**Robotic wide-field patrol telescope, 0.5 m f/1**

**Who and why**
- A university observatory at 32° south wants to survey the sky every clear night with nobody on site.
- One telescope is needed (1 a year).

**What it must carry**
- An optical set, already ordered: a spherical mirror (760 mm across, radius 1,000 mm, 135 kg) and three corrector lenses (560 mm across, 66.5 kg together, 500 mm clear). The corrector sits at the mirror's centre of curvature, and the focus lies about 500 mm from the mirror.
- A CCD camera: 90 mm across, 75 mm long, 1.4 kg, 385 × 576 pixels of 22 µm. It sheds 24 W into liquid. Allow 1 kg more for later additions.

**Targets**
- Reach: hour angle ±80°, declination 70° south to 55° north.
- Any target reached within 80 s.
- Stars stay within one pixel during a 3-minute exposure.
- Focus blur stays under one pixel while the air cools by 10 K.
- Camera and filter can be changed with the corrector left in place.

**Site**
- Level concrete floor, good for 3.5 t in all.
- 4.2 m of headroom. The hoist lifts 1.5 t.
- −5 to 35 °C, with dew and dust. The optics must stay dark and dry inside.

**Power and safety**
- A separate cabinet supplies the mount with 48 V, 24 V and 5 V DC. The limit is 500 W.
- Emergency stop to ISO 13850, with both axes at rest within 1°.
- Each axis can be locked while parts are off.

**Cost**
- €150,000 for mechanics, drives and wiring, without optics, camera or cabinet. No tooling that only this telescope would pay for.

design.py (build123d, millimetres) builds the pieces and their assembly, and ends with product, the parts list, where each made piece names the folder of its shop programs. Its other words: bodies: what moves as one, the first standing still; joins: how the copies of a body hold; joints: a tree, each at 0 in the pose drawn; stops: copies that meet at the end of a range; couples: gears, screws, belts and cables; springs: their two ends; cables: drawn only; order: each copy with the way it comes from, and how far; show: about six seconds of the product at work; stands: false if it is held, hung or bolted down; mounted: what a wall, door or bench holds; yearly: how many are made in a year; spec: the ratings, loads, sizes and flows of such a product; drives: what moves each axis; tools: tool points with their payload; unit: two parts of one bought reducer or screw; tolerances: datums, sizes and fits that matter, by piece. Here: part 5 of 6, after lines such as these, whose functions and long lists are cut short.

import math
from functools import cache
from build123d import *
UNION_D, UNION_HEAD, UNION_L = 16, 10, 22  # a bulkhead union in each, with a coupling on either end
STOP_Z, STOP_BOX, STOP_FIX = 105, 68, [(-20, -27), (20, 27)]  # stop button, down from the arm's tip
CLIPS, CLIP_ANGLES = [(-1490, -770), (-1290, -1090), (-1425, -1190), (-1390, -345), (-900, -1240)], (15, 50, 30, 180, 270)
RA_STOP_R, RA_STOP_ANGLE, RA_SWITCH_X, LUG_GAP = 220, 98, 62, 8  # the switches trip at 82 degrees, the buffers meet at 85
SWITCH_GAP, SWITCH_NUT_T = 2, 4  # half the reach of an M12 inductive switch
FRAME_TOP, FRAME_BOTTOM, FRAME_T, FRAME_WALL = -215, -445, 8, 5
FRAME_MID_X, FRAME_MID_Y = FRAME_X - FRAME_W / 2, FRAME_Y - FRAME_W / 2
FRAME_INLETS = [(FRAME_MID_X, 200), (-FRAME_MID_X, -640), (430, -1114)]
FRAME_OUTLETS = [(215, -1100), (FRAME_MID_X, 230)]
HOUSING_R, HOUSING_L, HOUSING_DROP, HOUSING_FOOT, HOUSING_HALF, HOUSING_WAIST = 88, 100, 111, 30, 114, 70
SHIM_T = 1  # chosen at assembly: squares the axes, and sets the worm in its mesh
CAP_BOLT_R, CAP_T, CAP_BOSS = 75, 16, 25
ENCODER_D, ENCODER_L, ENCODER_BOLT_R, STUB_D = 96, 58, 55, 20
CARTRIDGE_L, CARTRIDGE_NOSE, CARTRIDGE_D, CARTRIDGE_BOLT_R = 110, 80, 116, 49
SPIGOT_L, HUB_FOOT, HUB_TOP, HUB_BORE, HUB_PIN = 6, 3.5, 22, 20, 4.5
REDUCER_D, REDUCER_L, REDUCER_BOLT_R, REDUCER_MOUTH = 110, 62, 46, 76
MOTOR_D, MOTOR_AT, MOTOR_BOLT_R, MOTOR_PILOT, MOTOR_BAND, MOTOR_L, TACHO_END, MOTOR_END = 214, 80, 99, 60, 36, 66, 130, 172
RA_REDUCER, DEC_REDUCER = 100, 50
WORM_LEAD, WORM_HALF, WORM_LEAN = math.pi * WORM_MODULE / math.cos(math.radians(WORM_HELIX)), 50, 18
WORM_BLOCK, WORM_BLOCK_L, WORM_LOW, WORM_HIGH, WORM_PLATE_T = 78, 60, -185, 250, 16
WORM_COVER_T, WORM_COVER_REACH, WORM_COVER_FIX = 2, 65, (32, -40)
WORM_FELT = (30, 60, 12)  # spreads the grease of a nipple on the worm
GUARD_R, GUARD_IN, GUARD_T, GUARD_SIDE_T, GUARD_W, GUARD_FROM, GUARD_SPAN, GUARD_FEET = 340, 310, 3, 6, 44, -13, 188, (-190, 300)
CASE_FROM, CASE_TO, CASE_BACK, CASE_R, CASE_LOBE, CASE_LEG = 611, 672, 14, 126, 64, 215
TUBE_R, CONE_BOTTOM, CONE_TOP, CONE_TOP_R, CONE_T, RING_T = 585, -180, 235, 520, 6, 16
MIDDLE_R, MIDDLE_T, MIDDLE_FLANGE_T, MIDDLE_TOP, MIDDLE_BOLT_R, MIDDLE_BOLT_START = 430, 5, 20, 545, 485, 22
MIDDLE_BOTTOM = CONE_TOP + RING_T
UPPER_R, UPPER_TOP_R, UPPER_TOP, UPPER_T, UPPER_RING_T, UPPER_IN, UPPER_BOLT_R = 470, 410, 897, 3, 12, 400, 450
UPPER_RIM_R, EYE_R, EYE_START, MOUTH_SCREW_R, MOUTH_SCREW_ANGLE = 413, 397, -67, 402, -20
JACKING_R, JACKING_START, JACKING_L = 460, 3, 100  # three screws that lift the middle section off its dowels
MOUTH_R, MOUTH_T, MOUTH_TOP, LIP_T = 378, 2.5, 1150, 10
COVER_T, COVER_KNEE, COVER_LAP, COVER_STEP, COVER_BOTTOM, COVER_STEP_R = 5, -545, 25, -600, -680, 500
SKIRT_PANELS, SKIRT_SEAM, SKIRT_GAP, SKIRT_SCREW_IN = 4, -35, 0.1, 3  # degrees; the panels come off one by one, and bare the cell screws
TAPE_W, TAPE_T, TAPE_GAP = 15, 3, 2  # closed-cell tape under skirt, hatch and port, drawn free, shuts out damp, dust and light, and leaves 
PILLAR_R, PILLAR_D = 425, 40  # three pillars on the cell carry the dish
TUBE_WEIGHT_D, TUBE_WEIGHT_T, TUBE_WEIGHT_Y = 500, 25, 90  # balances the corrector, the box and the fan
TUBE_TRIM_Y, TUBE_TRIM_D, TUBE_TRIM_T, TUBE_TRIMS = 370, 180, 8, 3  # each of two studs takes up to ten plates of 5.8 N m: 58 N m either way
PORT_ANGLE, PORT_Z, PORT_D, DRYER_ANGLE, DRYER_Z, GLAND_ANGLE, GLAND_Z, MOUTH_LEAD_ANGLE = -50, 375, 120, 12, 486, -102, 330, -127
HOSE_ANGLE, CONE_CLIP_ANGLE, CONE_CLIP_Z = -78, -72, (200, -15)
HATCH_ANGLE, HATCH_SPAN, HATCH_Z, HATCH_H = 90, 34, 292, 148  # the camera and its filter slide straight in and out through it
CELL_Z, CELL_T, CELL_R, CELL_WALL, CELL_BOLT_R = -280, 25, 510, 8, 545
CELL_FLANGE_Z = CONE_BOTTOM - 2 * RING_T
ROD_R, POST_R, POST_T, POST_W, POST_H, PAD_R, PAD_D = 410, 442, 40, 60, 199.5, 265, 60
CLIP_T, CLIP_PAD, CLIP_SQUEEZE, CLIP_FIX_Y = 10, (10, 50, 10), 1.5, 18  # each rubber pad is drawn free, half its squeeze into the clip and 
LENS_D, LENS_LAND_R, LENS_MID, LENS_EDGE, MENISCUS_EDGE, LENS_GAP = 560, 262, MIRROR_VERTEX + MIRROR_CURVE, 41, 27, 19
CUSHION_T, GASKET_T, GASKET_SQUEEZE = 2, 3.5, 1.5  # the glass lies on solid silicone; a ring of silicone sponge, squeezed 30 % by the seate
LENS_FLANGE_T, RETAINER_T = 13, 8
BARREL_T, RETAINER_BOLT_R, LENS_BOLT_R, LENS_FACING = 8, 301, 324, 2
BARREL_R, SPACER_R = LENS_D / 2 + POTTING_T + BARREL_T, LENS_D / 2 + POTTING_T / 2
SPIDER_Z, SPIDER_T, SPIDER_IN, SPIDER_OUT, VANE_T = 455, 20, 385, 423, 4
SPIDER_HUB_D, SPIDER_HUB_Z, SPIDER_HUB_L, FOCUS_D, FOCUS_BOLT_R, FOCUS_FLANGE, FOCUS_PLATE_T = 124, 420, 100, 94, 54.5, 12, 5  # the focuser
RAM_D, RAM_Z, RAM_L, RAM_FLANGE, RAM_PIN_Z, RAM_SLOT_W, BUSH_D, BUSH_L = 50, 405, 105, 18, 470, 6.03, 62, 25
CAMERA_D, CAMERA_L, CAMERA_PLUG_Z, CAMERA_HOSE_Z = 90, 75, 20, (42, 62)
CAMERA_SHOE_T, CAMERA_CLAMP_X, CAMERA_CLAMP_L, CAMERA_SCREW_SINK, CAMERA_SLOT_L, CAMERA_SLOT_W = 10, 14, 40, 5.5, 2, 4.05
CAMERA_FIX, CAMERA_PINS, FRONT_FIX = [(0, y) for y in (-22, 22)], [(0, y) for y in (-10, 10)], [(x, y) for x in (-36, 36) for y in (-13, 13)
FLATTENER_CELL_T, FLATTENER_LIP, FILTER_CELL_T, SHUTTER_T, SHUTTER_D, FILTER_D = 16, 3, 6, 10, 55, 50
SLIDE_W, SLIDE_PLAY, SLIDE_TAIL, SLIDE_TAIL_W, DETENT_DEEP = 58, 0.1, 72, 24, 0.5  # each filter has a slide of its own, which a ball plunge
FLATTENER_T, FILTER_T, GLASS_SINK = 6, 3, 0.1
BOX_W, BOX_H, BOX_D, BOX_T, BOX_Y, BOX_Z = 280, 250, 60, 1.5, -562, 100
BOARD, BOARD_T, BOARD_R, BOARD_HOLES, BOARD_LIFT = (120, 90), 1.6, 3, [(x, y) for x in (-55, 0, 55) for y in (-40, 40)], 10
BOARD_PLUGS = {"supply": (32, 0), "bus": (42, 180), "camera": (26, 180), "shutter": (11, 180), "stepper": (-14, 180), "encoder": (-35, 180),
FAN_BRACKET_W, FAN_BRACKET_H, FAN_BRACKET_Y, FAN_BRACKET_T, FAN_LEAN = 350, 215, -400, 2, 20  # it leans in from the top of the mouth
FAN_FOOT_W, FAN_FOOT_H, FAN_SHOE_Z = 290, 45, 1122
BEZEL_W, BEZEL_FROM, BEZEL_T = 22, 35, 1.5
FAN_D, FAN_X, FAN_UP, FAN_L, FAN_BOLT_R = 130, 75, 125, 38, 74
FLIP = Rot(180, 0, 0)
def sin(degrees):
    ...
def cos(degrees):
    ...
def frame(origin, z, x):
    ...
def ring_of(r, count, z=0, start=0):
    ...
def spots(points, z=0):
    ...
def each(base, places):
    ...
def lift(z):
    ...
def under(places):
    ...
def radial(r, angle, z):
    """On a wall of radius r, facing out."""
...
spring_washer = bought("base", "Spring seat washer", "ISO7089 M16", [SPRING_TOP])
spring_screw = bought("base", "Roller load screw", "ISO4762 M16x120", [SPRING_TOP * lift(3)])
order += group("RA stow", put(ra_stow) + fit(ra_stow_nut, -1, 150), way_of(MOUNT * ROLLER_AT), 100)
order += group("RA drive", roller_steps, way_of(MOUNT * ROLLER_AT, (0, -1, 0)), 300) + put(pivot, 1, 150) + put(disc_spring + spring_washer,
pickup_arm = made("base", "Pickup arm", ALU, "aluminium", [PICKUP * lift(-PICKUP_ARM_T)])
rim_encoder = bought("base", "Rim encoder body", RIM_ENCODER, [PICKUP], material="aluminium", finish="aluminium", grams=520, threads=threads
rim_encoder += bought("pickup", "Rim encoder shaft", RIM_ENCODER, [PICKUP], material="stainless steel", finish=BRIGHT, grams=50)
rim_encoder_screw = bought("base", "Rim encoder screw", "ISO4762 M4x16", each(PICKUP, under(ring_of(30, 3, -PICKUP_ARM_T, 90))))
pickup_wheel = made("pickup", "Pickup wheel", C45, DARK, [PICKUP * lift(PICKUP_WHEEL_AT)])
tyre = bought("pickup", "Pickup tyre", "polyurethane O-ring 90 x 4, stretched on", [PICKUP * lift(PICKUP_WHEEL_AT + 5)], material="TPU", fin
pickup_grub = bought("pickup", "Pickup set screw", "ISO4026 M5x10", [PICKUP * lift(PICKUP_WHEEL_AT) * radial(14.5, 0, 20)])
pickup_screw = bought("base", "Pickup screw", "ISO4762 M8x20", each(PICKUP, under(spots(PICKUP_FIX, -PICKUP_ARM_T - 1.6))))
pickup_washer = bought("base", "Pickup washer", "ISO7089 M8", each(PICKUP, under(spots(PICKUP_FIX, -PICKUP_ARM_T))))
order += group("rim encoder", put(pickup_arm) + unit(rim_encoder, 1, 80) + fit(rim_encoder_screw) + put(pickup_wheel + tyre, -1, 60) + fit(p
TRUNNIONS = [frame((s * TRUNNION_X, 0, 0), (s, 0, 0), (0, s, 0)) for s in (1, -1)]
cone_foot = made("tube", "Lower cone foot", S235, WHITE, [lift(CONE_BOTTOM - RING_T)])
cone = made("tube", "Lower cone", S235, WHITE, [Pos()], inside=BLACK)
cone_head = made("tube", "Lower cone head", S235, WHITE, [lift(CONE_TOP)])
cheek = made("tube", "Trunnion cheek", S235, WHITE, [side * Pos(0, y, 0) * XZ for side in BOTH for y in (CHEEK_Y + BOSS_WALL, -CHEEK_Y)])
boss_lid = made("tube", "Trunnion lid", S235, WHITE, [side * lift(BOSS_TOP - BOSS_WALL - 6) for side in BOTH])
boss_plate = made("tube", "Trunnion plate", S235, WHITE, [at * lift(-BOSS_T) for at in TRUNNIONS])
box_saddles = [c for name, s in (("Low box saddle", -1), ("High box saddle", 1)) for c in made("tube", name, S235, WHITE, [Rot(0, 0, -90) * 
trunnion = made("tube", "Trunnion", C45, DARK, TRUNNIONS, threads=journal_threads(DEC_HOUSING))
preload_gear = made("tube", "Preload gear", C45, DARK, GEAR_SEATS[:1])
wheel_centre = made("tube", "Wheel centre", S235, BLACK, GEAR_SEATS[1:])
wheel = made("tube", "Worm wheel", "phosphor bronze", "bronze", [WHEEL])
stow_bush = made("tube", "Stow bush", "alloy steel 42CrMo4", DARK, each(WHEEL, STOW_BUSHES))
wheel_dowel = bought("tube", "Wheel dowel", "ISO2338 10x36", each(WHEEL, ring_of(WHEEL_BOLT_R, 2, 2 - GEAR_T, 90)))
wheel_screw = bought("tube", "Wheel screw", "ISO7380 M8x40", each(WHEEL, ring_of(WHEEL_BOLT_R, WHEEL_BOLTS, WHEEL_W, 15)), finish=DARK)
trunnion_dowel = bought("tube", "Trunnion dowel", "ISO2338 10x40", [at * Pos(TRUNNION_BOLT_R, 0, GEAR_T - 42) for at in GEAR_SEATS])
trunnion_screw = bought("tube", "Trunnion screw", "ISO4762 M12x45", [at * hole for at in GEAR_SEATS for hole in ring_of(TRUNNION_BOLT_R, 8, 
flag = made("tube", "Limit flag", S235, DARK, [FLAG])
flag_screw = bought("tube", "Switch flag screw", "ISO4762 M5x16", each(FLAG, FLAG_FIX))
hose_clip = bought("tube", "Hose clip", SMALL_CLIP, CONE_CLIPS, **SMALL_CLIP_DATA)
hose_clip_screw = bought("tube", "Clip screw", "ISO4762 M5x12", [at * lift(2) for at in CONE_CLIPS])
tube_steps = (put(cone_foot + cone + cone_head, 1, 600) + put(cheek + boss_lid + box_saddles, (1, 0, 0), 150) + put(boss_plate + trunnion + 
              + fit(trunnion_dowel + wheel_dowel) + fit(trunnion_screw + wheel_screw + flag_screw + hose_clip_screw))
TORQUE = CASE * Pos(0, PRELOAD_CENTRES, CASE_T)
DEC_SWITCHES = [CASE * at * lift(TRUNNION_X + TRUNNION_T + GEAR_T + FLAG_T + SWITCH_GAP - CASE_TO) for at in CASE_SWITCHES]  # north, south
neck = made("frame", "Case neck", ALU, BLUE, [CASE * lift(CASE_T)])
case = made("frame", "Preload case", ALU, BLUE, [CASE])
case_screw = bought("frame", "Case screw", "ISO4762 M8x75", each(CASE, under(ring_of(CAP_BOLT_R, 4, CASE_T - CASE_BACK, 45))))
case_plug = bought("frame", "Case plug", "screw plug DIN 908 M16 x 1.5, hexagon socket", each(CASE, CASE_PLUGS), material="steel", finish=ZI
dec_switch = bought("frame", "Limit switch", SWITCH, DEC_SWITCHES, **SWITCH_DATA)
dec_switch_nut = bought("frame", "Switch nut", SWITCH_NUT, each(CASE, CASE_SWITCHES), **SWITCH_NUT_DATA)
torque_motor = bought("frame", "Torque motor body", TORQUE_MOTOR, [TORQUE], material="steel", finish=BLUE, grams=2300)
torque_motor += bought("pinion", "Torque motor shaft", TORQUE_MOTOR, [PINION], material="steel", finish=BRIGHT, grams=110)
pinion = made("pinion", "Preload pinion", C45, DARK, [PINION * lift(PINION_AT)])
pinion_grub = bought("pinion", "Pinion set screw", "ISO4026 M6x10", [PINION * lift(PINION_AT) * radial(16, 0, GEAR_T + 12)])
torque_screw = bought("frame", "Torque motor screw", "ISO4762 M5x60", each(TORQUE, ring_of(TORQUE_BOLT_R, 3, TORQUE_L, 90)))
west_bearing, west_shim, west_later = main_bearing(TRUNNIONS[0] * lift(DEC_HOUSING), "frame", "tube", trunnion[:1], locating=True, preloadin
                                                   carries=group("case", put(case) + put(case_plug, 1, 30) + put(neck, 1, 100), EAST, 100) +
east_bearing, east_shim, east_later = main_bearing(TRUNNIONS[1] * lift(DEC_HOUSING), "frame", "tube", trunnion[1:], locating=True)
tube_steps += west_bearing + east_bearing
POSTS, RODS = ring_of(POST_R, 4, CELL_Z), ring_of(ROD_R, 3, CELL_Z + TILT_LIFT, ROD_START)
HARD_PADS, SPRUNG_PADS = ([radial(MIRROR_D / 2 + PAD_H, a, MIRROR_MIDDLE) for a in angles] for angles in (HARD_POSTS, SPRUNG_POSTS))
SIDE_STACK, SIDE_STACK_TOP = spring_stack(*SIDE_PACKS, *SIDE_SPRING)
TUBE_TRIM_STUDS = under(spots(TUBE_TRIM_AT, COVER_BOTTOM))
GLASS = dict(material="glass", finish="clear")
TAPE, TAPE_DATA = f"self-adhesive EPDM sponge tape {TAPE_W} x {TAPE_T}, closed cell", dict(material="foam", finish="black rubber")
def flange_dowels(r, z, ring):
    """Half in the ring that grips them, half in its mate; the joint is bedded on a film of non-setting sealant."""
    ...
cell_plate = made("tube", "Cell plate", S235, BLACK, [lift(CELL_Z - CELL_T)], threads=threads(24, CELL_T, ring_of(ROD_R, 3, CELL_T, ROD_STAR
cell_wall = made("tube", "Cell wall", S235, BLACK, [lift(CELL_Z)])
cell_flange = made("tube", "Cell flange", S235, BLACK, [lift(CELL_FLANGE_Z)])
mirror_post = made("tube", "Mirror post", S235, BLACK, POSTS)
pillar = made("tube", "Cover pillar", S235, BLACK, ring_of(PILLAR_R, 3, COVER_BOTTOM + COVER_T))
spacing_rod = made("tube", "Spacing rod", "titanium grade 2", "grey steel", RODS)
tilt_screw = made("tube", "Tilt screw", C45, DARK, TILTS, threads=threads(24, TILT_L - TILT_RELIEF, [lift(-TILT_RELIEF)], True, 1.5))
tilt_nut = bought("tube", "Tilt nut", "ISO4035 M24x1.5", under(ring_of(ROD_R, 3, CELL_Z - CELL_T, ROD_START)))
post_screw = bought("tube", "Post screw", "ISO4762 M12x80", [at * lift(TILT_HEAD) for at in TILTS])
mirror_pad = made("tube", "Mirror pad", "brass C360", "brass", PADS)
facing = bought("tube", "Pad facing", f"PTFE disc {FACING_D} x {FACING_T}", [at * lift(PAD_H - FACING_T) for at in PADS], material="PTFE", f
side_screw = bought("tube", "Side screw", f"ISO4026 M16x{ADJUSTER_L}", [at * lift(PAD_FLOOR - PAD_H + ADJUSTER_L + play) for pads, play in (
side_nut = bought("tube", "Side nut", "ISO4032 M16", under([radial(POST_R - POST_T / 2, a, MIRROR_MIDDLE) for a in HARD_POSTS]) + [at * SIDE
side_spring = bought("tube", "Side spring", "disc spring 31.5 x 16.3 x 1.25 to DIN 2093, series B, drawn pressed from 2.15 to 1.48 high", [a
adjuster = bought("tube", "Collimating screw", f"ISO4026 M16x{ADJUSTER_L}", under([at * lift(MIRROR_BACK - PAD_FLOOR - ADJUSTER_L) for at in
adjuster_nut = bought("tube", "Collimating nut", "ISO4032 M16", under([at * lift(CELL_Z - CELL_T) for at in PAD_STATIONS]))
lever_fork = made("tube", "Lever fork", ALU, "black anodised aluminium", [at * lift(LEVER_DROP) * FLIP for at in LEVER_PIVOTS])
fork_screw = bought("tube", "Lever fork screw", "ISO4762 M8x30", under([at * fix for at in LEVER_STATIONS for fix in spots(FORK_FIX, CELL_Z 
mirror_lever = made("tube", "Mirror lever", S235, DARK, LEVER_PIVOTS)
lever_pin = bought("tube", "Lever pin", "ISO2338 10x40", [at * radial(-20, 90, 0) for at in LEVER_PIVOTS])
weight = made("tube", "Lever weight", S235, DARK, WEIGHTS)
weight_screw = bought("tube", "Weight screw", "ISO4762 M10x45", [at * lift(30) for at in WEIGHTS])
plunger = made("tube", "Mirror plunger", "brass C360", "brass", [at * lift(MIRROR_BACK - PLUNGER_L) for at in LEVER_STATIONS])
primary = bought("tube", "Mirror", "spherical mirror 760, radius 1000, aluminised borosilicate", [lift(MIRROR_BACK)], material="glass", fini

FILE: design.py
mirror_clip = made("tube", "Mirror clip", ALU, "black anodised aluminium", [at * lift(POST_H) for at in POSTS])
clip_pad = made("tube", "Clip pad", "rubber EPDM", "black rubber", [at * Pos(CLIP_NOSE, 0, POST_H + CLIP_SQUEEZE / 2) for at in POSTS])
mirror_clip_screw = bought("tube", "Mirror clip screw, thread lock", "ISO4762 M8x25", [at * fix for at in POSTS for fix in spots(CLIP_FIX, POST_H + CLIP_T)])
cell_dowel = flange_dowels(CELL_BOLT_R, CONE_BOTTOM - RING_T, cone_foot)
cell_screw = bought("tube", "Cell screw", "ISO4762 M12x30", under(ring_of(CELL_BOLT_R, 12, CELL_FLANGE_Z, 15)))
skirt = made("tube", "Cover skirt", S235, WHITE, [panel * Rot(0, 0, SKIRT_GAP) for panel in SKIRTS])
seam_tape = bought("tube", "Seam tape", f"self-adhesive EPDM sponge tape {COVER_T} x {TAPE_T}, closed cell", [panel * Rot(0, 0, SKIRT_GAP) for panel in SKIRTS], **TAPE_DATA)
skirt_tape = bought("tube", "Skirt tape", TAPE, [lift(row[0].position.Z) for row in SKIRT_FIX], **TAPE_DATA)
cover_floor, cover_step, cover_ledge, cover_rim = (made("tube", name, S235, WHITE, [Pos()]) for name in ("Cover floor", "Cover step", "Cover ledge", "Cover rim"))
dish = cover_floor + cover_step + cover_ledge + cover_rim
tube_weight = made("tube", "Tube balance disc", S235, WHITE, [Pos(0, TUBE_WEIGHT_Y, COVER_BOTTOM + COVER_T)])
dish_screw = bought("tube", "Dish screw", "ISO4017 M16x30", under(ring_of(PILLAR_R, 3, COVER_BOTTOM)))
# Eye nuts go on the two trim studs to lift the dish, or the whole cell
tube_trim_stud = bought("tube", "Tube trim stud", "ISO4017 M16x120", spots(TUBE_TRIM_AT, COVER_BOTTOM + COVER_T))
tube_trim_nut = bought("tube", "Tube trim nut", "ISO4032 M16", TUBE_TRIM_STUDS)
tube_trim = made("tube", "Tube trim plate", S235, BLACK, [at * lift(HEXAGON[16][2] + k * TUBE_TRIM_T) for at in TUBE_TRIM_STUDS for k in range(TUBE_TRIMS)])
tube_trim_lock = bought("tube", "Tube trim nut", "ISO4032 M16", [at * lift(HEXAGON[16][2] + TUBE_TRIMS * TUBE_TRIM_T) for at in TUBE_TRIM_STUDS])
access_plug = bought("tube", "Access plug", "blind rubber grommet for a 40 mm hole in 5 mm sheet", [at * lift(COVER_BOTTOM) for at in PAD_STATIONS], material="rubber", finish="black rubber", grams=8)
cover_screw = bought("tube", "Cover screw", "ISO7380 M6x16", [panel * at for panel in SKIRTS for row in SKIRT_FIX for at in row])
join("weld", cell_plate + cell_flange, cell_wall)
join("weld", mirror_post + pillar, cell_plate)
join("weld", cover_step, cover_floor + cover_ledge)
join("weld", cover_rim, cover_ledge)
join("weld", tube_weight, cover_floor)  # all round: it shuts the dish's centre hole
pair("glue", skirt_tape, cell_flange + cover_rim)
pair("glue", seam_tape, skirt)
pair("press", facing, mirror_pad)
pair("glue", clip_pad, mirror_clip)
pair("press", lever_pin, lever_fork)
cell_steps = (put(cell_plate + cell_wall + cell_flange + mirror_post) + put(pillar, -1)
              + [s for screw, nut in zip(tilt_screw, tilt_nut) for s in group(screw, put([screw]) + fit([nut], -1, 60), DOWNWARD, 80)] + put(spacing_rod) + fit(post_screw + adjuster, 1, 100) + fit(adjuster_nut)
              + fit(side_screw, -1, 80) + fit(side_nut) + [s for k, at in enumerate(SPRUNG_PADS) for s in put(side_spring[k * len(SIDE_STACK):][:len(SIDE_STACK)], way_of(MOUNT * at, (0, 0, -1)), 40)]
              + put(mirror_pad + facing, 1, 60) + put(lever_fork, 1, 100) + fit(fork_screw) + put(mirror_lever, -1, 100) + put(lever_pin, 1, 60)
              + put(weight, 1, 100) + fit(weight_screw, 1, 120) + put(plunger, 1, 150) + put(primary, 1, 900) + put(clip_pad + mirror_clip, 1, 60) + fit(mirror_clip_screw))
cover_steps = put(dish + tube_weight) + put(access_plug, -1, 20) + fit(tube_trim_stud, 1, 140) + fit(tube_trim_nut, 1, 140)
tube_steps += (group("mirror cell", cell_steps, DOWNWARD, 900) + fit(cell_screw) + fit(cell_dowel, -1) + group("cell cover", cover_steps, DOWNWARD, 500) + fit(dish_screw)
               + put(tube_trim, 1, 140) + fit(tube_trim_lock, 1, 80) + [{"put": [c], "in_place": "wound"} for c in skirt_tape])
for panel, tape in zip(skirt, seam_tape):
    way_in, = steer([panel], (10, (cos(SKIRT_PITCH / 2), sin(SKIRT_PITCH / 2), 0)), (700, DOWNWARD))
    tube_steps += [{"group": panel, "steps": put([panel]) + put([tape], (0, -1, 0), 20)}, {**way_in, "put": ["@" + panel]}]
tube_steps += fit(cover_screw, 1, 30)
# The Dec stow bolt goes into the wheel as soon as the tube is down, and stays there until the tube is complete and trimmed
tube_order = west_shim + east_shim + group("lower tube", tube_steps, UPWARD, 1200) + west_later + east_later
tube_order += group("torque motor", unit(torque_motor) + put(pinion, -1, 60) + fit(pinion_grub, 1, 30), WEST, 120) + fit(torque_screw, 1, 80) + put(dec_switch, 1, 60)
tube_order += steer(dec_switch_nut, (30, WEST), (400, (1, 0, 0)))

# ---- Dec: worm, its unit and the guard
BLOCKS = each(WORM_AT, WORM_BLOCKS)
worm_block = made("frame", "Worm block", S235, BLUE, BLOCKS)
worm_shim = made("frame", "Worm shim", STAINLESS, BRIGHT, [block * WORM_PLATE * lift(-SHIM_T) for block in BLOCKS])
WORM_COVER = WORM_AT * Pos(WORM_BLOCK / 2, 0, 0) * ACROSS
worm_cover = made("frame", "Worm cover", SHEET, BLACK, [WORM_COVER])
worm_cover_screw = bought("frame", "Worm cover screw", "ISO7380 M5x10", each(WORM_COVER, spots(WORM_COVER_HOLES, WORM_COVER_T)), finish=DARK)
worm_dowel = bought("frame", "Worm block dowel", "ISO2338 6x24", [block * at * lift(-8) for block in BLOCKS for at in BLOCK_DOWELS])
worm_block_screw = bought("frame", "Worm block screw", "ISO4762 M8x25", [block * at * lift(WORM_PLATE_T + SHIM_T) for block in BLOCKS for at in BLOCK_BACK])
# The shop has no thread grinder: the worm is cut from steel that is hard as sold, so that no quench moves its flanks, and is then lapped
worm = made("worm", "Worm", "wear steel 450 HB", "polished steel", [WORM_AT])
worm_felt = made("frame", "Worm felt", "felt", "black felt", [WORM_AT * WORM_PLATE * lift(-WORM_FELT[2])])
worm_nipple = bought("frame", "Grease nipple", NIPPLE, [WORM_AT * WORM_PLATE * lift(WORM_PLATE_T)], **NIPPLE_DATA)
worm_seal = [c for block in BLOCKS for c in drive_seal(block * lift(2 - WORM_BLOCK_L), "frame")]
(upper_outer, upper_inner), (lower_outer, lower_inner) = (taper_bearing(block * lift(-SPIGOT_L) * FLIP, "frame", "worm") for block in BLOCKS)
worm_ring = bought("frame", "Worm preload shim", "shim ring DIN 988, 50 x 62 x 0.5, chosen to preload the bearings", [BLOCKS[1] * lift(-SPIGOT_L)], material="steel", finish=BRIGHT, grams=4)
worm_cap = made("frame", "Worm cap", S235, BLUE, BLOCKS[1:])
worm_cap_screw = bought("frame", "Worm cap screw", "ISO4762 M6x20", each(BLOCKS[1], ring_of(REDUCER_BOLT_R, 4, 8, 45)))
dec_gear, dec_motor, DEC_BY, DEC_GEAR = drive_unit("Dec", BLOCKS[0], "frame", "worm", "dec rotor", DEC_REDUCER)
GUARD = Pos(-GUARD_X, 0, 0) * ACROSS
guard_side = made("frame", "Guard side", S235, BLACK, [GUARD * lift(-GUARD_SIDE_T)])
guard_band = made("frame", "Guard band", S235, BLACK, [GUARD * Rot(0, 0, GUARD_FROM)])
guard_lip = made("frame", "Guard lip", S235, BLACK, [GUARD * Rot(0, 0, GUARD_FROM) * lift(GUARD_W)])
guard_screw = bought("frame", "Guard screw", "ISO4762 M8x16", spots(GUARD_FIX, FRAME_TOP + GUARD_SIDE_T))
pair("press", worm_dowel, worm_block)
pair("press", worm_seal, worm_block)
join("press", upper_inner + lower_inner, worm)
join("glue", worm_felt, worm_bracket)
join("weld", guard_side + guard_lip, guard_band)
UP_WORM = way_of(MOUNT * WORM_AT)
order += put(worm_nipple, 1, 30) + put(worm_felt + worm_shim, -1, 30) + put(worm_block, (0, 1, 0), 100) + fit(worm_dowel) + fit(worm_block_screw) + put(worm_cover, 1, 40) + fit(worm_cover_screw, 1, 30) + put(worm_seal[1:], UP_WORM, 60) + tube_order
order += ([{"put": worm, "path": [[v * 9 * WORM_LEAD for v in UP_WORM], [v * 400 for v in UP_WORM]], "lead": WORM_LEAD, "at": list((MOUNT * WORM_AT).position)}] + put(worm_seal[:1], 1, 100)
          + unit(upper_outer + upper_inner, -1, 60) + unit(lower_outer + lower_inner, -1, 60) + put(worm_ring + worm_cap, 1, 40) + fit(worm_cap_screw)
          + group("guard", put(guard_side + guard_band + guard_lip), way_of(MOUNT * GUARD * Rot(0, 0, GUARD_FROM + GUARD_SPAN / 2), (1, 0, 0)), 600) + fit(guard_screw) + dec_gear + dec_motor)

# ---- Spider, focuser and camera
STEPPER = "lead screw stepper motor 17 x 34 with encoder, Tr8 x 2, 60 long, 1.3 A"
FOCUS_TOP = lift(FOCUS_Z + FOCUS_FLANGE + FOCUS_PLATE_T)
CAMERA = lift(RAM_Z - CAMERA_L)
FLATTENER_CELL = CAMERA * lift(-FLATTENER_CELL_T)
SHUTTER = FLATTENER_CELL * lift(-SHUTTER_T)
SPIDER_CLIP_AT = [each(lift(SPIDER_Z), run) for run in SPIDER_CLIPS]
spider_hub = made("tube", "Spider hub", S235, BLACK, [lift(SPIDER_HUB_Z)])
spider_ring = made("tube", "Spider ring", S235, BLACK, [lift(SPIDER_Z)])
vane = made("tube", "Spider vane", S235, BLACK, [Rot(0, 0, a) * Pos(0, VANE_T / 2, 0) * XZ for a in (0, 90, 180, 270)])
spider_screw = bought("tube", "Spider screw", "ISO4762 M12x40", [at * lift(ROD_L + SPIDER_T) for at in RODS])
spider_clip = bought("tube", "Hose clip", SMALL_CLIP, sum(SPIDER_CLIP_AT, []), **SMALL_CLIP_DATA)
spider_clip_screw = bought("tube", "Clip screw", "ISO4762 M5x12", [at * lift(2) for run in SPIDER_CLIP_AT for at in run])
focus_housing = made("tube", "Focus housing", C45, DARK, [lift(FOCUS_Z)])
bush = bought("tube", "Ram bush", "ball guide for a ground 50 mm shaft, sleeve 62 x 25 with its cage", [lift(FOCUS_Z + z) for z in BUSH_Z], grams=150, **STEEL_RING)
ram = made("ram", "Focus ram", "bearing steel 100Cr6", "ground steel", [lift(RAM_Z)])
guide_pin = bought("tube", "Ram guide pin", "ISO2338 6x26", [radial(RAM_D / 2 - 5.2, 45, RAM_PIN_Z)])
focus_spring = made("tube", "Focus spring", "spring steel", BRIGHT, [lift(RAM_Z + RAM_L)])
focus_nut = bought("ram", "Focus nut", STEPPER, [lift(RAM_Z + RAM_L)], material="brass", finish="brass", grams=14, threads=threads(8, 15, [lift(3.5)], False, 2))
focus_nut_screw = bought("ram", "Focus nut screw", "ISO4762 M3x10", ring_of(8, 4, RAM_Z + RAM_L + 3.5))
focus_plate = made("tube", "Focus motor plate", ALU, "black anodised aluminium", [lift(FOCUS_Z + FOCUS_FLANGE)])
focus_motor = bought("tube", "Focus motor", STEPPER, [FOCUS_TOP], material="steel", finish="black paint", grams=260, threads=threads(3, 4.5, under(spots(STEPPER_FIX))))
focus_screw = bought("focus screw", "Focus screw", STEPPER, [FOCUS_TOP], material=STAINLESS, finish=BRIGHT, grams=30, threads=threads(8, 57, [lift(-3)], True, 2))
stepper_screw = bought("tube", "Focus motor screw", "ISO4762 M3x8", each(FOCUS_TOP, under(spots(STEPPER_FIX, -FOCUS_PLATE_T))))
focuser_screw = bought("tube", "Focuser screw", "ISO4762 M6x30", each(FOCUS_TOP, ring_of(FOCUS_BOLT_R, 4, 0, 45)))
camera = bought("ram", "Camera", "CCD camera head 385 x 576 x 22 um, liquid-cooled thermoelectric cooler, vacuum housing, 24 V 1 A, RS-485", [CAMERA], material="aluminium", finish="black anodised aluminium", grams=1400,
                threads=threads(4, 12, under(spots(FRONT_FIX))) + threads(5, 9, spots(CAMERA_FIX, CAMERA_L)) + threads(12, 10, [CAMERA_SOCKET], False, 1) + threads(10, 10, CAMERA_PORTS, False, 1))
camera_shoe = made("ram", "Camera shoe", ALU, "black anodised aluminium", [lift(RAM_Z)])
camera_dowel = bought("ram", "Camera dowel", "ISO2338 4x14", spots(CAMERA_PINS, RAM_Z - 5))
camera_screw = bought("ram", "Camera screw", "ISO4762 M5x12", spots(CAMERA_FIX, RAM_Z + CAMERA_SHOE_T - CAMERA_SCREW_SINK))
camera_clamp = bought("ram", "Camera clamp screw", f"knurled thumb screw M6 x {CAMERA_CLAMP_L}, with collar, head 24 x 15", [lift(RAM_Z) * CAMERA_CLAMP * lift(CAMERA_CLAMP_X + CAMERA_CLAMP_L - CAMERA_D / 2)],
                      material="steel", finish=DARK, grams=34, threads=threads(6, CAMERA_CLAMP_L, [Pos()], True))
flattener_cell = made("ram", "Flattener cell", ALU, "black anodised aluminium", [FLATTENER_CELL])
flattener = bought("ram", "Field flattener", "field flattener lens 50, calcium fluoride", [CAMERA * lift(-FLATTENER_T - GLASS_SINK)], grams=38, **GLASS)
filter_cell = made("ram", "Filter cell", ALU, "black anodised aluminium", [FLATTENER_CELL])
filter_glass = bought("ram", "Filter", "glass filter 50 x 3, V band", [FLATTENER_CELL * lift(FILTER_CELL_T - FILTER_T - GLASS_SINK)], grams=15, **GLASS)
DETENT_UNIT, DETENT_AT = "ball plunger M4 x 9, slot, steel, 4 to 9 N", FLATTENER_CELL * DETENT * FLIP
detent = bought("ram", "Filter plunger", DETENT_UNIT, [DETENT_AT], material="mild steel", finish=DARK, grams=0.67, threads=threads(4, 9, [Pos()], True))
detent += bought("ram", "Filter plunger ball", DETENT_UNIT, [DETENT_AT * lift(SLIDE_PLAY + DETENT_DEEP - BALL_PLUNGER_S)], material="hardened steel", finish="hardened steel", grams=0.064)
shutter = bought("ram", "Shutter", f"iris shutter {SHUTTER_D} mm, solenoid 24 V", [SHUTTER], material="aluminium", finish="black anodised aluminium", grams=110, threads=threads(5, 10, [SHUTTER_SOCKET], False, 0.5))
shutter_screw = bought("ram", "Shutter screw", "ISO4762 M4x35", each(SHUTTER, under(spots(FRONT_FIX))))
plugs = bought("ram", "Camera plug", "keyed circular plug M12 x 1, 5 poles", [CAMERA * CAMERA_SOCKET], material="PA6", finish="black plastic", grams=12, threads=threads(12, 8, [Pos()], True, 1))
plugs += bought("ram", "Shutter plug", "keyed circular plug M5 x 0.5, 3 poles", [SHUTTER * SHUTTER_SOCKET], material="PA6", finish="black plastic", grams=3, threads=threads(5, 8, [Pos()], True, 0.5))
camera_coupling = bought("ram", "Coolant coupling", COUPLING, each(CAMERA, CAMERA_PORTS), **COUPLING_DATA)
join("weld", vane, spider_hub + spider_ring)
join("glue", bush, focus_housing)
join("press", guide_pin, focus_housing)
join("press", camera_dowel, camera)
pair("glue", flattener + filter_glass, flattener_cell + filter_cell)  # each potted in silicone
ram_steps = put(ram) + put(focus_nut, 1, 40) + fit(focus_nut_screw)
BY_HATCH = way_of(MOUNT, (cos(HATCH_ANGLE), sin(HATCH_ANGLE), 0))
# The plunger goes in last, and is set against the first filter's slide
bench_steps = (put(flattener_cell + flattener + camera + camera_coupling + camera_dowel + camera_shoe, 1, 40) + fit(camera_screw, 1, 30) + put(shutter, -1, 40) + fit(shutter_screw, 1, 50)
               + group("filter", put(filter_cell + filter_glass, 1, 40), BY_HATCH, 120) + unit(detent, -1, 30))
camera_steps = group("camera", bench_steps, BY_HATCH, 600) + steer(camera_clamp, (35, 1), (600, BY_HATCH)) + steer(plugs, (15, 1), (600, BY_HATCH))
focuser_steps = (put(focus_housing) + put(bush[:1], -1, 40) + put(bush[1:], 1, 60) + group("ram", ram_steps, DOWNWARD, 150) + put(guide_pin + focus_spring, 1, 60)
                 + group("focus motor", put(focus_plate) + unit(focus_motor + focus_screw, 1, 100) + fit(stepper_screw), UPWARD, 100))
order += group("spider", put(spider_hub + spider_ring, 1, 150) + put(vane, UPWARD, 150) + put(spider_clip, 1, 30) + fit(spider_clip_screw, 1, 30), UPWARD, 300) + fit(spider_screw)

# ---- Middle section, upper tube and corrector
GLAND = "cable gland M20 x 1.5, for up to 13 mm, its insert pierced for the leads that it grips"
GLAND_DATA = dict(material="PA6", finish="black plastic", grams=12, threads=threads(20, 9, [Pos()], True, 1.5))
middle_foot = made("tube", "Middle foot", S235, BLACK, [lift(MIDDLE_BOTTOM)])
middle_wall = made("tube", "Middle wall", S235, BLACK, [lift(MIDDLE_WALL_Z)])
middle_head = made("tube", "Middle head", S235, BLACK, [lift(MIDDLE_TOP - MIDDLE_FLANGE_T)])
middle_bolt = bought("tube", "Middle bolt", "ISO4017 M12x35", ring_of(MIDDLE_BOLT_R, 12, MIDDLE_WALL_Z, MIDDLE_BOLT_START))
middle_dowel = flange_dowels(MIDDLE_BOLT_R, MIDDLE_BOTTOM, cone_head)
jacking_screw = bought("tube", "Jacking screw", f"ISO4017 M12x{JACKING_L}", ring_of(JACKING_R, 3, MIDDLE_BOTTOM + JACKING_L + 1, JACKING_START))
jacking_nut = bought("tube", "Jacking nut", "ISO4032 M12", ring_of(JACKING_R, 3, MIDDLE_WALL_Z, JACKING_START))
centring_screw = bought("tube", "Centring screw", "ISO4026 M5x16", [at * lift(16 + SPIDER_OUT - MIDDLE_R) for at in CENTRING])
centring_nut = bought("tube", "Centring nut", "ISO4032 M5", CENTRING, finish=DARK)
tube_clip = bought("tube", "Cable clip", CLIP, [MOUTH_LEAD_CLIP], **CLIP_DATA)
tube_clip_screw = bought("tube", "Clip screw", "ISO4762 M5x12", [MOUTH_LEAD_CLIP * lift(2)])
PORT = Rot(0, 0, PORT_ANGLE - PORT_SPAN / 2) * lift(PORT_Z)
port_cover, port_tape = made("tube", "Port cover", SHEET, BLACK, [PORT]), bought("tube", "Port tape", TAPE, [PORT], **TAPE_DATA)
hatch, hatch_tape = made("tube", "Hatch cover", SHEET, BLACK, [HATCH]), bought("tube", "Hatch tape", TAPE, [HATCH], **TAPE_DATA)
port_screw, hatch_screw = (bought("tube", "Port screw", "ISO7380 M5x10", [at * lift(TAPE_GAP + LID_T) for at in places], finish=DARK) for places in (PORT_FIX, HATCH_FIX))
dryer = bought("tube", "Air dryer", "desiccant breather M20 x 1.5", [radial(MIDDLE_R, DRYER_ANGLE, DRYER_Z)], material="PC", finish="black plastic", grams=160, threads=threads(20, 10, [Pos()], True, 1.5))
wall_gland = bought("tube", "Cable gland", GLAND, WALL_GLANDS, **GLAND_DATA)
join("weld", middle_foot + middle_head, middle_wall)
pair("glue", port_tape + hatch_tape, port_cover + hatch)
BY_PORT = way_of(MOUNT * PORT_FIX[0])
order += group("middle section", put(middle_foot + middle_wall + middle_head), UPWARD, 400) + fit(middle_bolt) + fit(middle_dowel) + fit(centring_screw, 1, 30) + fit(centring_nut, 1, 20) + put(tube_clip, 1, 40) + fit(tube_clip_screw, 1, 30) + group("port", put(port_tape + port_cover, BY_PORT, 40), BY_PORT, 40) + fit(port_screw, 1, 30) + put(wall_gland, 1, 40)
order += [s for screw, nut in zip(jacking_screw, jacking_nut) for s in group(screw, put([screw]) + fit([nut], -1, 120), UPWARD, 40)]

FAN_BRACKET = frame((0, FAN_BRACKET_Y, MOUTH_TOP), (0, cos(FAN_LEAN), -sin(FAN_LEAN)), (-1, 0, 0))
FAN = FAN_BRACKET * Pos(FAN_X, FAN_UP, FAN_BRACKET_T)
upper_foot = made("tube", "Upper cone foot", S235, WHITE, [lift(MIDDLE_TOP)])
upper_cone = made("tube", "Upper cone", S235, WHITE, [Pos()], inside=BLACK)

upper_head = made("tube", "Upper cone head", S235, WHITE, [lift(UPPER_TOP - UPPER_RING_T)])
mouth = made("tube", "Mouth ring", S235, WHITE, [lift(UPPER_TOP)], inside=BLACK)
mouth_lip = made("tube", "Mouth lip", S235, BLACK, [lift(MOUTH_TOP - LIP_T)])
fan_shoe = made("tube", "Fan shoe", S235, BLACK, [Rot(0, 0, -90) * lift(FAN_SHOE_Z - RING_T / 2)])
upper_screw = bought("tube", "Upper tube screw", "ISO4762 M8x30", under(ring_of(UPPER_BOLT_R, 12, MIDDLE_TOP - MIDDLE_FLANGE_T, 25)))
upper_dowel = flange_dowels(UPPER_BOLT_R, MIDDLE_TOP, upper_foot)
eye = made("tube", "Lifting eye", S235, WHITE, [at * Rot(0, 0, 90) for at in ring_of(EYE_R, 3, UPPER_TOP, EYE_START)])
mouth_screw = bought("tube", "Blanking screw", "ISO4762 M8x12", ring_of(MOUTH_SCREW_R, 1, UPPER_TOP, MOUTH_SCREW_ANGLE), finish=DARK)
lens_seat = made("tube", "Lens seat", ALU_SHEET, BLACK, [lift(LENS_FOOT - CUSHION_T - LIP_T)])
barrel = made("tube", "Lens barrel", ALU_SHEET, BLACK, [lift(BARREL_Z)])
lens_flange = made("tube", "Lens flange", ALU_SHEET, BLACK, [lift(UPPER_TOP)])
cushion = made("tube", "Lens cushion", "silicone", "black rubber", [lift(LENS_FOOT - CUSHION_T)])
gasket = made("tube", "Lens gasket", "foam", "black rubber", [lift(LENS_HEAD)])
outer_lens = bought("tube", "Outer corrector lens", "aspheric meniscus lens 560, special flint", [lift(LENS_FOOT), lift(LENS_HEAD) * FLIP], grams=19750, **GLASS)
lens_spacer = made("tube", "Lens spacer", ALU, "black anodised aluminium", [lift(LENS_FOOT + MENISCUS_EDGE), lift(LENS_MID + LENS_EDGE / 2)])
middle_lens = bought("tube", "Middle corrector lens", "aspheric biconcave lens 560, dense crown", [lift(LENS_MID - LENS_EDGE / 2)], grams=27000, **GLASS)
lens_screw = [bought("tube", "Lens centring screw", "set screw M8 x 12 with nylon tip, backed off 0.5 once the potting has cured", [at * lift(LENS_D / 2 + 12.5 - BARREL_R) for at in ring], material="stainless steel", finish=BRIGHT, grams=3,
                     threads=threads(8, 10, [Pos()], True)) for ring in LENS_SCREWS]
potting = bought("tube", "Lens potting", "two-part RTV silicone, 40 Shore A", [lift(z + edge) for z, edge in LENS_EDGES], material="silicone", finish="black rubber", grams=85)
retainer = made("tube", "Lens retainer", ALU_SHEET, BLACK, [lift(LENS_HEAD + GASKET_T)])
retainer_screw = bought("tube", "Retainer screw", "ISO4762 M6x20", ring_of(RETAINER_BOLT_R, 8, LENS_HEAD + GASKET_T + RETAINER_T, 22.5), finish=DARK)
lens_cell_screw = bought("tube", "Lens cell screw", "ISO4762 M8x25", ring_of(LENS_BOLT_R, 8, UPPER_TOP + LENS_FLANGE_T), finish=DARK)
lens_dowel = flange_dowels(LENS_BOLT_R, UPPER_TOP, upper_head)
heater = [c for name, (start, _, z, _) in HEATERS.items() for c in bought("tube", name, "self-adhesive silicone dew heater 24 V 10 W, self-limiting, with thermal fuse", [Rot(0, 0, start) * lift(z)], material="silicone", finish="black rubber")]
fan_bracket = made("tube", "Fan bracket", "galvanised steel DX51D", "#8d9596 steel", [FAN_BRACKET])
fan = bought("tube", "Dew fan", "round axial fan 135 mm, 24 V 5 W", [FAN], material="PBT-GF30", finish="black plastic", grams=260, threads=threads(4, 10, under(ring_of(FAN_BOLT_R, 4, 0, 45))))
fan_screw = bought("tube", "Fan screw", "ISO7380 M4x10", each(FAN_BRACKET, under(FAN_FIX)))
bezel = made("tube", "Fan bezel", "galvanised steel DX51D", "#b4babb steel", [FAN_BRACKET * lift(-BEZEL_T)])
bezel_screw = bought("tube", "Bezel screw", "ISO7380 M6x12", each(FAN_BRACKET, under(spots(BEZEL_FIX, -BEZEL_T))), finish=DARK)
bezel_nut = bought("tube", "Bezel nut", "ISO4032 M6", each(FAN_BRACKET, spots(BEZEL_FIX, FAN_BRACKET_T)))
bracket_screw = bought("tube", "Fan bracket screw, thread lock", "ISO7380 M8x16", each(FAN_BRACKET, under(SHOE_FIX)), finish=DARK)
join("weld", upper_foot + upper_head, upper_cone)
join("weld", eye, upper_head)  # all round each leg, before the mouth goes on
join("weld", upper_head + mouth_lip + fan_shoe, mouth)
join("weld", lens_seat + lens_flange, barrel)
join("glue", heater, mouth)
LENSES = outer_lens[:1] + middle_lens + outer_lens[1:]
join("glue", potting, barrel)
pair("glue", potting, LENSES)
pair("glue", lens_spacer, potting[:2])  # each is bedded on the fresh potting
corrector = put(lens_seat + barrel + lens_flange + cushion, UPWARD, 200)
for glass, screws, poured, ring in zip(LENSES, lens_screw, potting, lens_spacer + gasket):
    corrector += put([glass], UPWARD, 200) + fit(screws, 1, 20) + [{"put": [poured], "in_place": "poured"}] + put([ring], UPWARD, 200)
corrector += put(retainer, UPWARD, 200) + fit(retainer_screw)
order += (group("upper tube", put(upper_foot + upper_cone + upper_head + eye + mouth + mouth_lip) + put(fan_shoe, (1, 0, 0), 100) + fit(mouth_screw), UPWARD, 200)
          + steer(upper_screw + upper_dowel, (35, DOWNWARD), (150, (1, 0, 0))) + put(dryer, 1, 40)
          + group("focuser", focuser_steps, UPWARD, 900) + fit(focuser_screw) + group("corrector", corrector, UPWARD, 450) + fit(lens_cell_screw) + fit(lens_dowel)
          + camera_steps + group("hatch", put(hatch_tape + hatch, BY_HATCH, 40), BY_HATCH, 40) + fit(hatch_screw, 1, 30)
          + [s for c, (_, span, _, _) in zip(heater, HEATERS.values()) for s in put([c], (cos(span / 2), sin(span / 2), 0), 60)]
          + group("dew fan", put(fan_bracket) + put(fan, 1, 60) + fit(fan_screw) + put(bezel, -1, 40) + fit(bezel_screw) + fit(bezel_nut), way_of(MOUNT, (0, -1, 0)), 100) + fit(bracket_screw))

# ---- Grey box on the lower tube
BOX = Pos(0, BOX_Y, BOX_Z) * XZ
box = made("tube", "Tube box", SHEET, GREY, [BOX])
box_screw = bought("tube", "Box screw", "ISO4762 M6x8", each(BOX, spots(BOX_FIX, BOX_T)))
standoff = bought("tube", "Board standoff", "hexagon standoff M3 x 10, tapped through", each(BOX, spots(BOARD_HOLES, BOX_T)), material="brass", finish="nickel", grams=2, threads=threads(3, BOARD_LIFT, [lift(BOARD_LIFT)]))
standoff_screw = bought("tube", "Standoff screw", "ISO4762 M3x6", each(BOX, under(spots(BOARD_HOLES))))
board = made("tube", "Focus board", "FR4", "green", [BOX * lift(BOX_T + BOARD_LIFT)])
board_screw = bought("tube", "Board screw", "ISO4762 M3x6", each(BOX, spots(BOARD_HOLES, BOX_T + BOARD_LIFT + BOARD_T)))
box_gland = bought("tube", "Cable gland", GLAND, each(BOX, BOX_ENTRIES), **GLAND_DATA)
gland_nut = bought("tube", "Gland nut", "lock nut M20 x 1.5 for cable glands", [BOX * at * lift(-BOX_T - 5) for at in BOX_ENTRIES], material="PA6", finish="black plastic", grams=3, threads=threads(20, 5, [lift(5)], False, 1.5))
lid = made("tube", "Tube box lid", SHEET, GREY, [BOX * lift(BOX_D + BOX_T) * Rot(0, 180, 0)])
lid_screw = bought("tube", "Lid screw", "TAPPING 4.2x9.5", [BOX * at * lift(BOX_T + 0.3) for at in LID_FIX])
box_steps = put(box) + put(standoff, 1, 80) + fit(standoff_screw) + put(board, 1, 80) + fit(board_screw) + put(box_gland, 1, 40) + put(gland_nut, -1, 20)
order += group("tube box", box_steps, way_of(MOUNT * BOX), 100) + fit(box_screw) + put(lid, -1, 60) + fit(lid_screw, 1, 30)

# ---- Cables. The cabinet (left out) holds the mains, the supplies with their fuses, both axis processors and both servo amplifiers.
# Its trunk comes in under the foot to the backs of the four base sockets, whose earth poles bond the mount; the mount's leads plug in from outside.
# Rails: 48 V 10 A, drives, through the stop contactor; 24 V 3 A, torque motor and motor brakes, through the same contactor; 24 V 4 A, tube and switches;
#   5 V 1 A, axis encoders; 5 V 0.5 A, made from 24 V on the focus board. Sockets take 10 A a pole.
# RA motor and Dec motor: an amplifier each, 48 V, on 2 x 1.5 mm2; each tachometer closes its speed loop on a screened pair.
#   Two more cores of 0.5 mm2 in each motor's lead bring 24 V to its brake.
#   Dec is limited to 2.6 A; RA to 2.1 A, 300 N m, so that a blocked axis stalls before its roller skids.
# Torque motor: constant 1.5 A on 2 x 0.75 mm2, by the terminal block. RA, rim and Dec encoders: counters of the axis processors, on screened leads;
#   interpolated 300 times, RA counts 0.12 arcsec, and at 900 times Dec counts 0.04. Both axes home on their encoder's index.
# Limit switches, two on each axis: each goes to the inhibit input of its own direction on that axis's amplifier, which stops the axis and can still drive it back.
# Stop button (2 NC, turquoise lead): in the contactor's coil, with the watchdog. As it drops, the contactor shorts both armatures, which stops an axis within 0.2 degrees.
#   It also cuts the current of both motors' brakes, which spring shut. RA has no brake on its disc; each axis has a stow bolt for service.
# Two 6 mm hoses bring glycol, 0.3 l/min, from a cooler in the cabinet to the camera and back; its 24 W warm that by 1.3 K.
# Focus board: 24 V on the grey lead, RS-485 on the white one. Its stepper bridge, set to 0.9 A, drives the focus motor, whose encoder it counts;
#   three low-side switches drive shutter, dew heaters (1.25 A, chained by the white leads) and dew fan; it passes 24 V and the bus on to the camera.
def cable(d, finish, *runs):
    """Runs of (body, points): a point in mount sizes, or a place whose z is the cable's heading."""
    stations = [(body, MOUNT * (at if isinstance(at, Location) else Pos(*at)), isinstance(at, Location)) for body, points in runs for at in points]
    through = []
    for k, (body, at, headed) in enumerate(stations):
        chords = [(b.position - a.position).normalized() for (_, a, _), (_, b, _) in zip(stations[max(k - 1, 0):k + 1], stations[max(k - 1, 0) + 1:k + 2])]
        through.append([body, [round(v, 1) for v in at.position], way_of(at) if headed else [round(v, 3) for v in sum(chords, Vector()).normalized()]])
    return {"d": d, "finish": finish, "through": through}


def room(x, y, z):
    return (x, *from_floor(y, z))


def plug(socket_number, x, y=0):
    return MOUNT.inverse() * SOCKET_AT[socket_number] * Pos(x, y, SOCKET_H) * FLIP


def in_clip(number):
    at = CLIP_AT[number] * clip_eye()
    return at if way_of(at)[2] < 0 else at * FLIP


def through_frame(dx, dy, inside):
    """On through the frame, and out beside the disc; dx and dy give its place in the bundle."""
    outlet = Pos(FRAME_OUTLETS[0][0] + dx, FRAME_OUTLETS[0][1] + dy, FRAME_BOTTOM) * FLIP
    droop = frame(outlet.position + Vector(0, -33, -33), (0, -1, 0), (1, 0, 0))
    gripped = Pos(0.8 * dx, 0, 0.8 * dy) * frame((FRAME_CLIPS[1] * clip_eye(35)).position, (0, -1, 0), (1, 0, 0))
    return "frame", [(x + dx, y + dy, z + dy / 2) for x, y, z in inside] + [outlet, droop, gripped]


def ra_loop(dx, dy, *end):
    """Hangs between frame and base, long enough for the whole RA range."""
    return "base", [(225 + dx, -1215 + dy, -560), (255 + dx, -1235 + dy, -780), room(400 + 2 * dx, -690 + 3 * dy, 560), room(500 + 3 * dx, -660 + 4 * dy, 200), *end]


def lead(k, d, finish, inside, *runs):
    """The k-th of the eight that lie round the bundle."""
    dx, dy = 15 * cos(45 * k), 15 * sin(45 * k)
    return cable(d, finish, *runs, through_frame(dx, dy, inside), ra_loop(dx, dy, room(620 + 3 * dx, -560 + 3 * dy, 50), room(600 + 2 * dx, -470 + dy, 300), plug(1, 2 * dx, 0.8 * dy)))


def dec_loop(aside, clip=FRAME_CLIPS[0] * clip_eye(), shift=0):
    """Hangs between tube and frame, long enough for the whole Dec range, and is gripped on the frame."""
    eye = Pos(0, aside, 0) * frame(clip.position, (1, 0, 0), (0, 1, 0))
    return "frame", [(x + 3 * aside + shift, y, z) for x, y, z in ((70, -780, -580), (60, -900, -770), (70, -975, -620), (140, -1010, -260), (210, -1085 + shift, -175))] + [eye]


def terminal(use, aside=0):
    along, angle = BOARD_PLUGS[use]
    return BOX * Rot(0, 0, angle) * Pos((-along if angle else along) + aside, -BOARD[angle % 180 == 0] / 2, BOX_T + BOARD_LIFT + 5) * Rot(90, 0, 0)


def through_gland(at, x=0, y=0):
    return [at * Pos(x, y, -12), at * Pos(x, y, 28)]


def on_tube(r, angle, z):
    return r * cos(angle), r * sin(angle), z


def round_spider(run, aside):
    """Clockwise through a run of clips under the spider's ring, and under the vanes between them."""
    eyes = [at * clip_eye(12) * Pos(aside, 0, 0) for at in SPIDER_CLIP_AT[run]]
    sags = [(a.position + b.position) / 2 for a, b in zip(eyes, eyes[1:])]
    sags = [on_tube(SPIDER_IN - 15 - aside, math.degrees(math.atan2(at.Y, at.X)), SPIDER_Z - 18) for at in sags]
    return [at for eye, sag in zip(eyes, sags) for at in (eye, sag)] + eyes[-1:]


def to_spider(d, x, y, use, way, *end):
    wall = WALL_GLANDS[0] * lift(16) * FLIP
    coil = [(x - 105 + 45 * cos(a), y - 590 + a / 9, 305 + 45 * sin(a)) for a in range(0, 361, 90)]  # spare length, over the box
    return cable(d, RUBBER, ("tube", [terminal(use), *through_gland(BOX * BOX_ENTRIES[1], x, y), *coil, (x - 90, y - 505, 338), *through_gland(wall, x, y), *way]), *end)


def to_focuser(d, x, y, use, *end):
    return to_spider(d, x, y, use, [(-45, -340, 390 + y), (-8, -270, 460 + 2 * x), *end])


def to_camera(d, x, y, use, *end):
    """Round to the vane over the hatch, and in along it."""
    return to_spider(d, x, y, use, [on_tube(355, -108, 385 + y), *round_spider(0, x + y / 2), (-30 - y, 340, 447), (-8 - y, 270, 452)], ("ram", list(end)))


def hose(k):
    """From the camera along a vane, round the spider, down the lower cone, and in the middle of the bundle to the foot."""
    side, port = 6 * k - 3, FOOT_PORTS[k]
    vane = [(8, 200, 440 + 7 * k), (8, 270, 448 + 7 * k), (30 + side, 340 - side, 447), *round_spider(1, side), on_tube(355, -74 + k, 390), *through_gland(WALL_GLANDS[1], side)]
    cone = [on_tube(520, HOSE_ANGLE + 1 + k, 315), *[at * clip_eye(12) * Pos(-side, 0, 0) * FLIP for at in CONE_CLIPS], (165 + 2 * side, -610, -220)]
    return cable(6, RUBBER, ("ram", [CAMERA * CAMERA_PORTS[k] * lift(PLUG_L), (5, 135, 385 + 15 * k)]), ("tube", vane + cone), dec_loop(side, FRAME_CLIPS[2] * clip_eye(12), 45), through_frame(side, 0, TUBE_IN + WEST_WAY[-1:]),
                 ra_loop(side, 0, room(480 + 3 * side, -900, 60), room(port.position.X + 40, -940, 330), MOUNT.inverse() * port * lift(UNION_HEAD + PLUG_L) * FLIP))


def to_mouth(d, x, *end):
    clipped = MOUTH_LEAD_CLIP * clip_eye() * Pos(x, 0, 0) * FLIP
    side = [on_tube(510, -122 + x / 4, 400), clipped, *[on_tube(r, -124 + x / 4, z) for r, z in ((445, 800), (422, 920))]]
    return cable(d, RUBBER, ("tube", [terminal("dew", x), *through_gland(BOX * BOX_ENTRIES[0], x), *side, *end]))


def heater_lead(k):
    start, (angle, _, z, _) = -108 + 5.5 * k, HEATERS["Low heater mat" if k < 2 else "Narrow heater mat"]
    across = [on_tube(MOUTH_R + 10, start + turn_by, z) for turn_by, z in ((0, 1100), (7, 1005), (14, 935 + 6 * k))]
    round_foot = [on_tube(MOUTH_R + 9.5, a, UPPER_TOP + 15 + 6 * k) for a in range(round(start) + 21, angle - 4, 6)]
    return cable(6, "white rubber", ("tube", [*across, *round_foot, on_tube(MOUTH_R + 7, angle + 2 + 2 * (k % 2), z + 15)]))


RUBBER, PVC_GREY = "black rubber", "#9a9aa2 plastic"
RA_MOTOR, DEC_MOTOR = ROLLER_AT * lift(CARTRIDGE_L + MOTOR_AT), BLOCKS[0] * lift(MOTOR_AT)
WEST_WAY = [(FRAME_MID_X, 120, MID_Z), (FRAME_MID_X, -120, MID_Z), (FRAME_MID_X, -640, MID_Z), (624, -994, MID_Z), (350, -1133, MID_Z)]
EAST_WAY = [(-755, -750, MID_Z), (-624, -994, MID_Z), (-270, -FRAME_MID_Y, MID_Z), (150, -FRAME_MID_Y, MID_Z)]
WEST_IN, EAST_IN, TUBE_IN = ([(x, y, FRAME_TOP + 60), (x, y, FRAME_TOP - 20)] for x, y in FRAME_INLETS)
SWITCH_ENDS = [at * lift(52) for at in DEC_SWITCHES]
CABLES = [
    cable(12, "#2fc4c4 plastic", ("base", [STOP_FACE * radial(STOP_BOX / 2, -90, 25), (70, -1525, -550), (150, -1530, -650), in_clip(0), (195, -1450, -1000), in_clip(2), room(285, -505, 472), room(400, -590, 462), room(490, -620, 400), plug(0, -20)])),
    cable(6, "#2458c8 plastic", ("base", [PICKUP * radial(42.5, -100, 35), (270, -1340, -720), (225, -1335, -950), in_clip(1), room(380, -540, 480), room(500, -570, 410), plug(0, 20)])),
    cable(7, RUBBER, ("base", [LOW * lift(LOW_HOUSING + HOUSING_L + CAP_BOSS) * radial(ENCODER_D / 2, -130, 35), (-135, -1470, -330), (-160, -1480, -600), in_clip(len(CLIPS)), in_clip(len(CLIPS) + 1), room(-380, -480, 480), room(-500, -460, 410), plug(3, 0)])),
    cable(10, RUBBER, ("base", [RA_MOTOR * radial(MOTOR_D / 2, 10, 50), (-315, -1480, -700), (-300, -1450, -820), (-225, -1450, -1020), in_clip(len(CLIPS) + 2), room(-285, -505, 472), room(-400, -590, 462), room(-490, -620, 400), plug(2, -20)])),
    cable(5, PVC_GREY, ("base", [RA_MOTOR * radial(48, 10, 100), (-300, -1545, -620), (-290, -1460, -820), (-225, -1465, -1020), in_clip(len(CLIPS) + 2) * Pos(5.5, 0, 0), room(-285, -492, 472), room(-400, -572, 462), room(-490, -590, 400), plug(2, 20)])),
    *[cable(4, RUBBER, ("base", [at * lift(LUG_GAP - SWITCH_GAP - 52) * FLIP, (at.position.X, 1360, -520), (at.position.X / 2, 1390, -1150), room(at.position.X / 4, 850, 800), room(at.position.X / 4, 800, 400), room(-150, 300, 290),
                                 room(-250, -380, 290), plug(3, at.position.X / 10) * lift(SOCKET_H) * FLIP])) for at in RA_SWITCHES],
    lead(0, 10, PVC_GREY, EAST_IN + EAST_WAY, ("frame", [DEC_MOTOR * radial(MOTOR_D / 2, -120, 50), (-745, -610, 120)])),
    lead(1, 5, "#b03030 plastic", EAST_IN + EAST_WAY, ("frame", [DEC_MOTOR * radial(48, -120, 100), (-740, -610, 220)])),
    lead(2, 8, RUBBER, [(840, 215, -500), (*FRAME_OUTLETS[1], FRAME_BOTTOM - 20), (*FRAME_OUTLETS[1], FRAME_BOTTOM + 30)] + WEST_WAY,
         ("frame", [TRUNNIONS[0] * lift(DEC_HOUSING + HOUSING_L + CAP_BOSS) * radial(ENCODER_D / 2, -20, 35), (895, 170, -120), (875, 225, -260), WALL_CLIP_AT * clip_eye(), (868, 222, -440)])),
    cable(8, PVC_GREY, ("frame", [TORQUE * radial(CASE_LOBE - 1, 0, 25), (725, 270, -20), (780, 320, -110), TERMINAL_BLOCK * Pos(0, 5.5, 10.5) * FLIP])),
    lead(3, 8, PVC_GREY, WEST_IN + WEST_WAY, ("frame", [TERMINAL_BLOCK * Pos(0, -5.5, 10.5), (785, 255, -125)])),
    lead(4, 4, "#2458c8 plastic", WEST_IN + WEST_WAY, ("frame", [SWITCH_ENDS[0], (735, 135, -25)])),
    lead(5, 4, "#2458c8 plastic", WEST_IN + WEST_WAY, ("frame", [SWITCH_ENDS[1], (735, -105, 45), (745, 0, 100), (750, 130, 30)])),
    lead(6, 10, PVC_GREY, TUBE_IN + WEST_WAY[-1:], ("tube", [terminal("supply"), *through_gland(BOX * BOX_ENTRIES[3]), (90, -640, -220)]), dec_loop(3.5)),
    lead(7, 7, "white plastic", TUBE_IN + WEST_WAY[-1:], ("tube", [terminal("bus"), *through_gland(BOX * BOX_ENTRIES[2]), (130, -610, 350), (185, -625, 260), (175, -635, 50), (140, -655, -220)]), dec_loop(-5)),
    to_camera(7, -2.5, 0, "camera", (-10, 195, 425), (-6, 135, 362), CAMERA * CAMERA_SOCKET * lift(PLUG_L) * FLIP),
    to_focuser(5, 3.5, 0, "stepper", (-8, -130, 477), (-10, -90, 545), FOCUS_TOP * radial(21.15, -90, 28) * FLIP),
    to_focuser(3, 1.5, -4.2, "encoder", (-14, -135, 473), (-5, -90, 560), FOCUS_TOP * radial(21.15, -90, 44) * FLIP),
    to_camera(3, 1.5, 4.2, "shutter", (-16, 215, 420), (-30, 160, 345), (-58, 110, 315), SHUTTER * SHUTTER_SOCKET * lift(PLUG_L) * FLIP),
    *[hose(k) for k in range(2)],
    to_mouth(7, -2.5, on_tube(400, -120, 1040), on_tube(MOUTH_R + 7, -113, 1085)),
    to_mouth(5, 3.5, (-200, -365, 1090), (-160, -368, 1140), (-160, -350, 1195), FAN * radial(FAN_D / 2 + 4, -20, 30) * FLIP),
    *[heater_lead(k) for k in range(4)],
]

def copies(name, piece):
    return [at * piece for at in AT[name]]


if __name__ == "__main__":
    assembly = Compound(children=[
        *copies("Jack pad", make_jack_pad()),  # Jack pad
        *copies("Jack post", make_jack_post()),  # Jack post
        *copies("Jack stud", make_rod(24, 210)),  # Jack stud
        *copies("Jack nut", make_nut(24)),  # Jack nut
        *copies("Jack washer", make_washer(25, 44, 4)),  # Jack washer
        *copies("Foot sole", make_foot_sole()),  # Foot sole
        *copies("Foot side", make_foot_side()),  # Foot side
        *copies("Foot front", make_foot_front()),  # Foot front
        *copies("Foot back", make_foot_back()),  # Foot back
        *copies("Foot deck", make_foot_deck()),  # Foot deck
        *copies("Foot apron", make_foot_apron()),  # Foot apron
        *copies("Outrigger web", make_outrigger_web()),  # Outrigger web
        *copies("Outrigger top", make_outrigger_top()),  # Outrigger top
        *copies("Jack boss", make_jack_boss()),  # Jack boss
        *copies("Fork side", make_fork_side()),  # Fork side
        *copies("Low diaphragm", make_low_diaphragm()),  # Low diaphragm
        *copies("High diaphragm", make_high_diaphragm()),  # High diaphragm
        *copies("Fork throat", make_fork_throat()),  # Fork throat
        *copies("Fork front", make_fork_front()),  # Fork front
        *copies("Fork back", make_fork_back()),  # Fork back
        *copies("Arm pad", make_arm_pad()),  # Arm pad
        *copies("Buffer block", make_buffer_block()),  # Buffer block
        *copies("Drive bracket", make_drive_bracket()),  # Drive bracket
        *copies("Spring anchor", make_spring_anchor()),  # Spring anchor
        *copies("Clevis web", make_clevis_web()),  # Clevis web
        *copies("Clevis cheek", make_clevis_cheek()),  # Clevis cheek
        *copies("Pickup lug", make_pickup_lug()),  # Pickup lug
        *copies("Emergency stop box", make_stop_box()),  # Emergency stop box
        *copies("Emergency stop head", make_stop_head()),  # Emergency stop head
        *copies("Stop box screw", make_cap_screw(4, 16)),  # Stop box screw
        *copies("Cable clip", make_cable_clip()),  # Cable clip
        *copies("Clip screw", make_cap_screw(5, 12)),  # Clip screw
        *copies("Base socket", make_base_socket()),  # Base socket
        *copies("Socket screw", make_cap_screw(4, 12)),  # Socket screw
        *copies("Bulkhead union", make_bulkhead_union()),  # Bulkhead union
        *copies("Union nut", make_thin_nut(UNION_D)),  # Union nut
        *copies("Coolant coupling", make_coolant_coupling()),  # Coolant coupling
        *copies("RA buffer", make_rubber_buffer(25, 20, 6, 18)),  # RA buffer
        *copies("Limit switch", make_limit_switch()),  # Limit switch
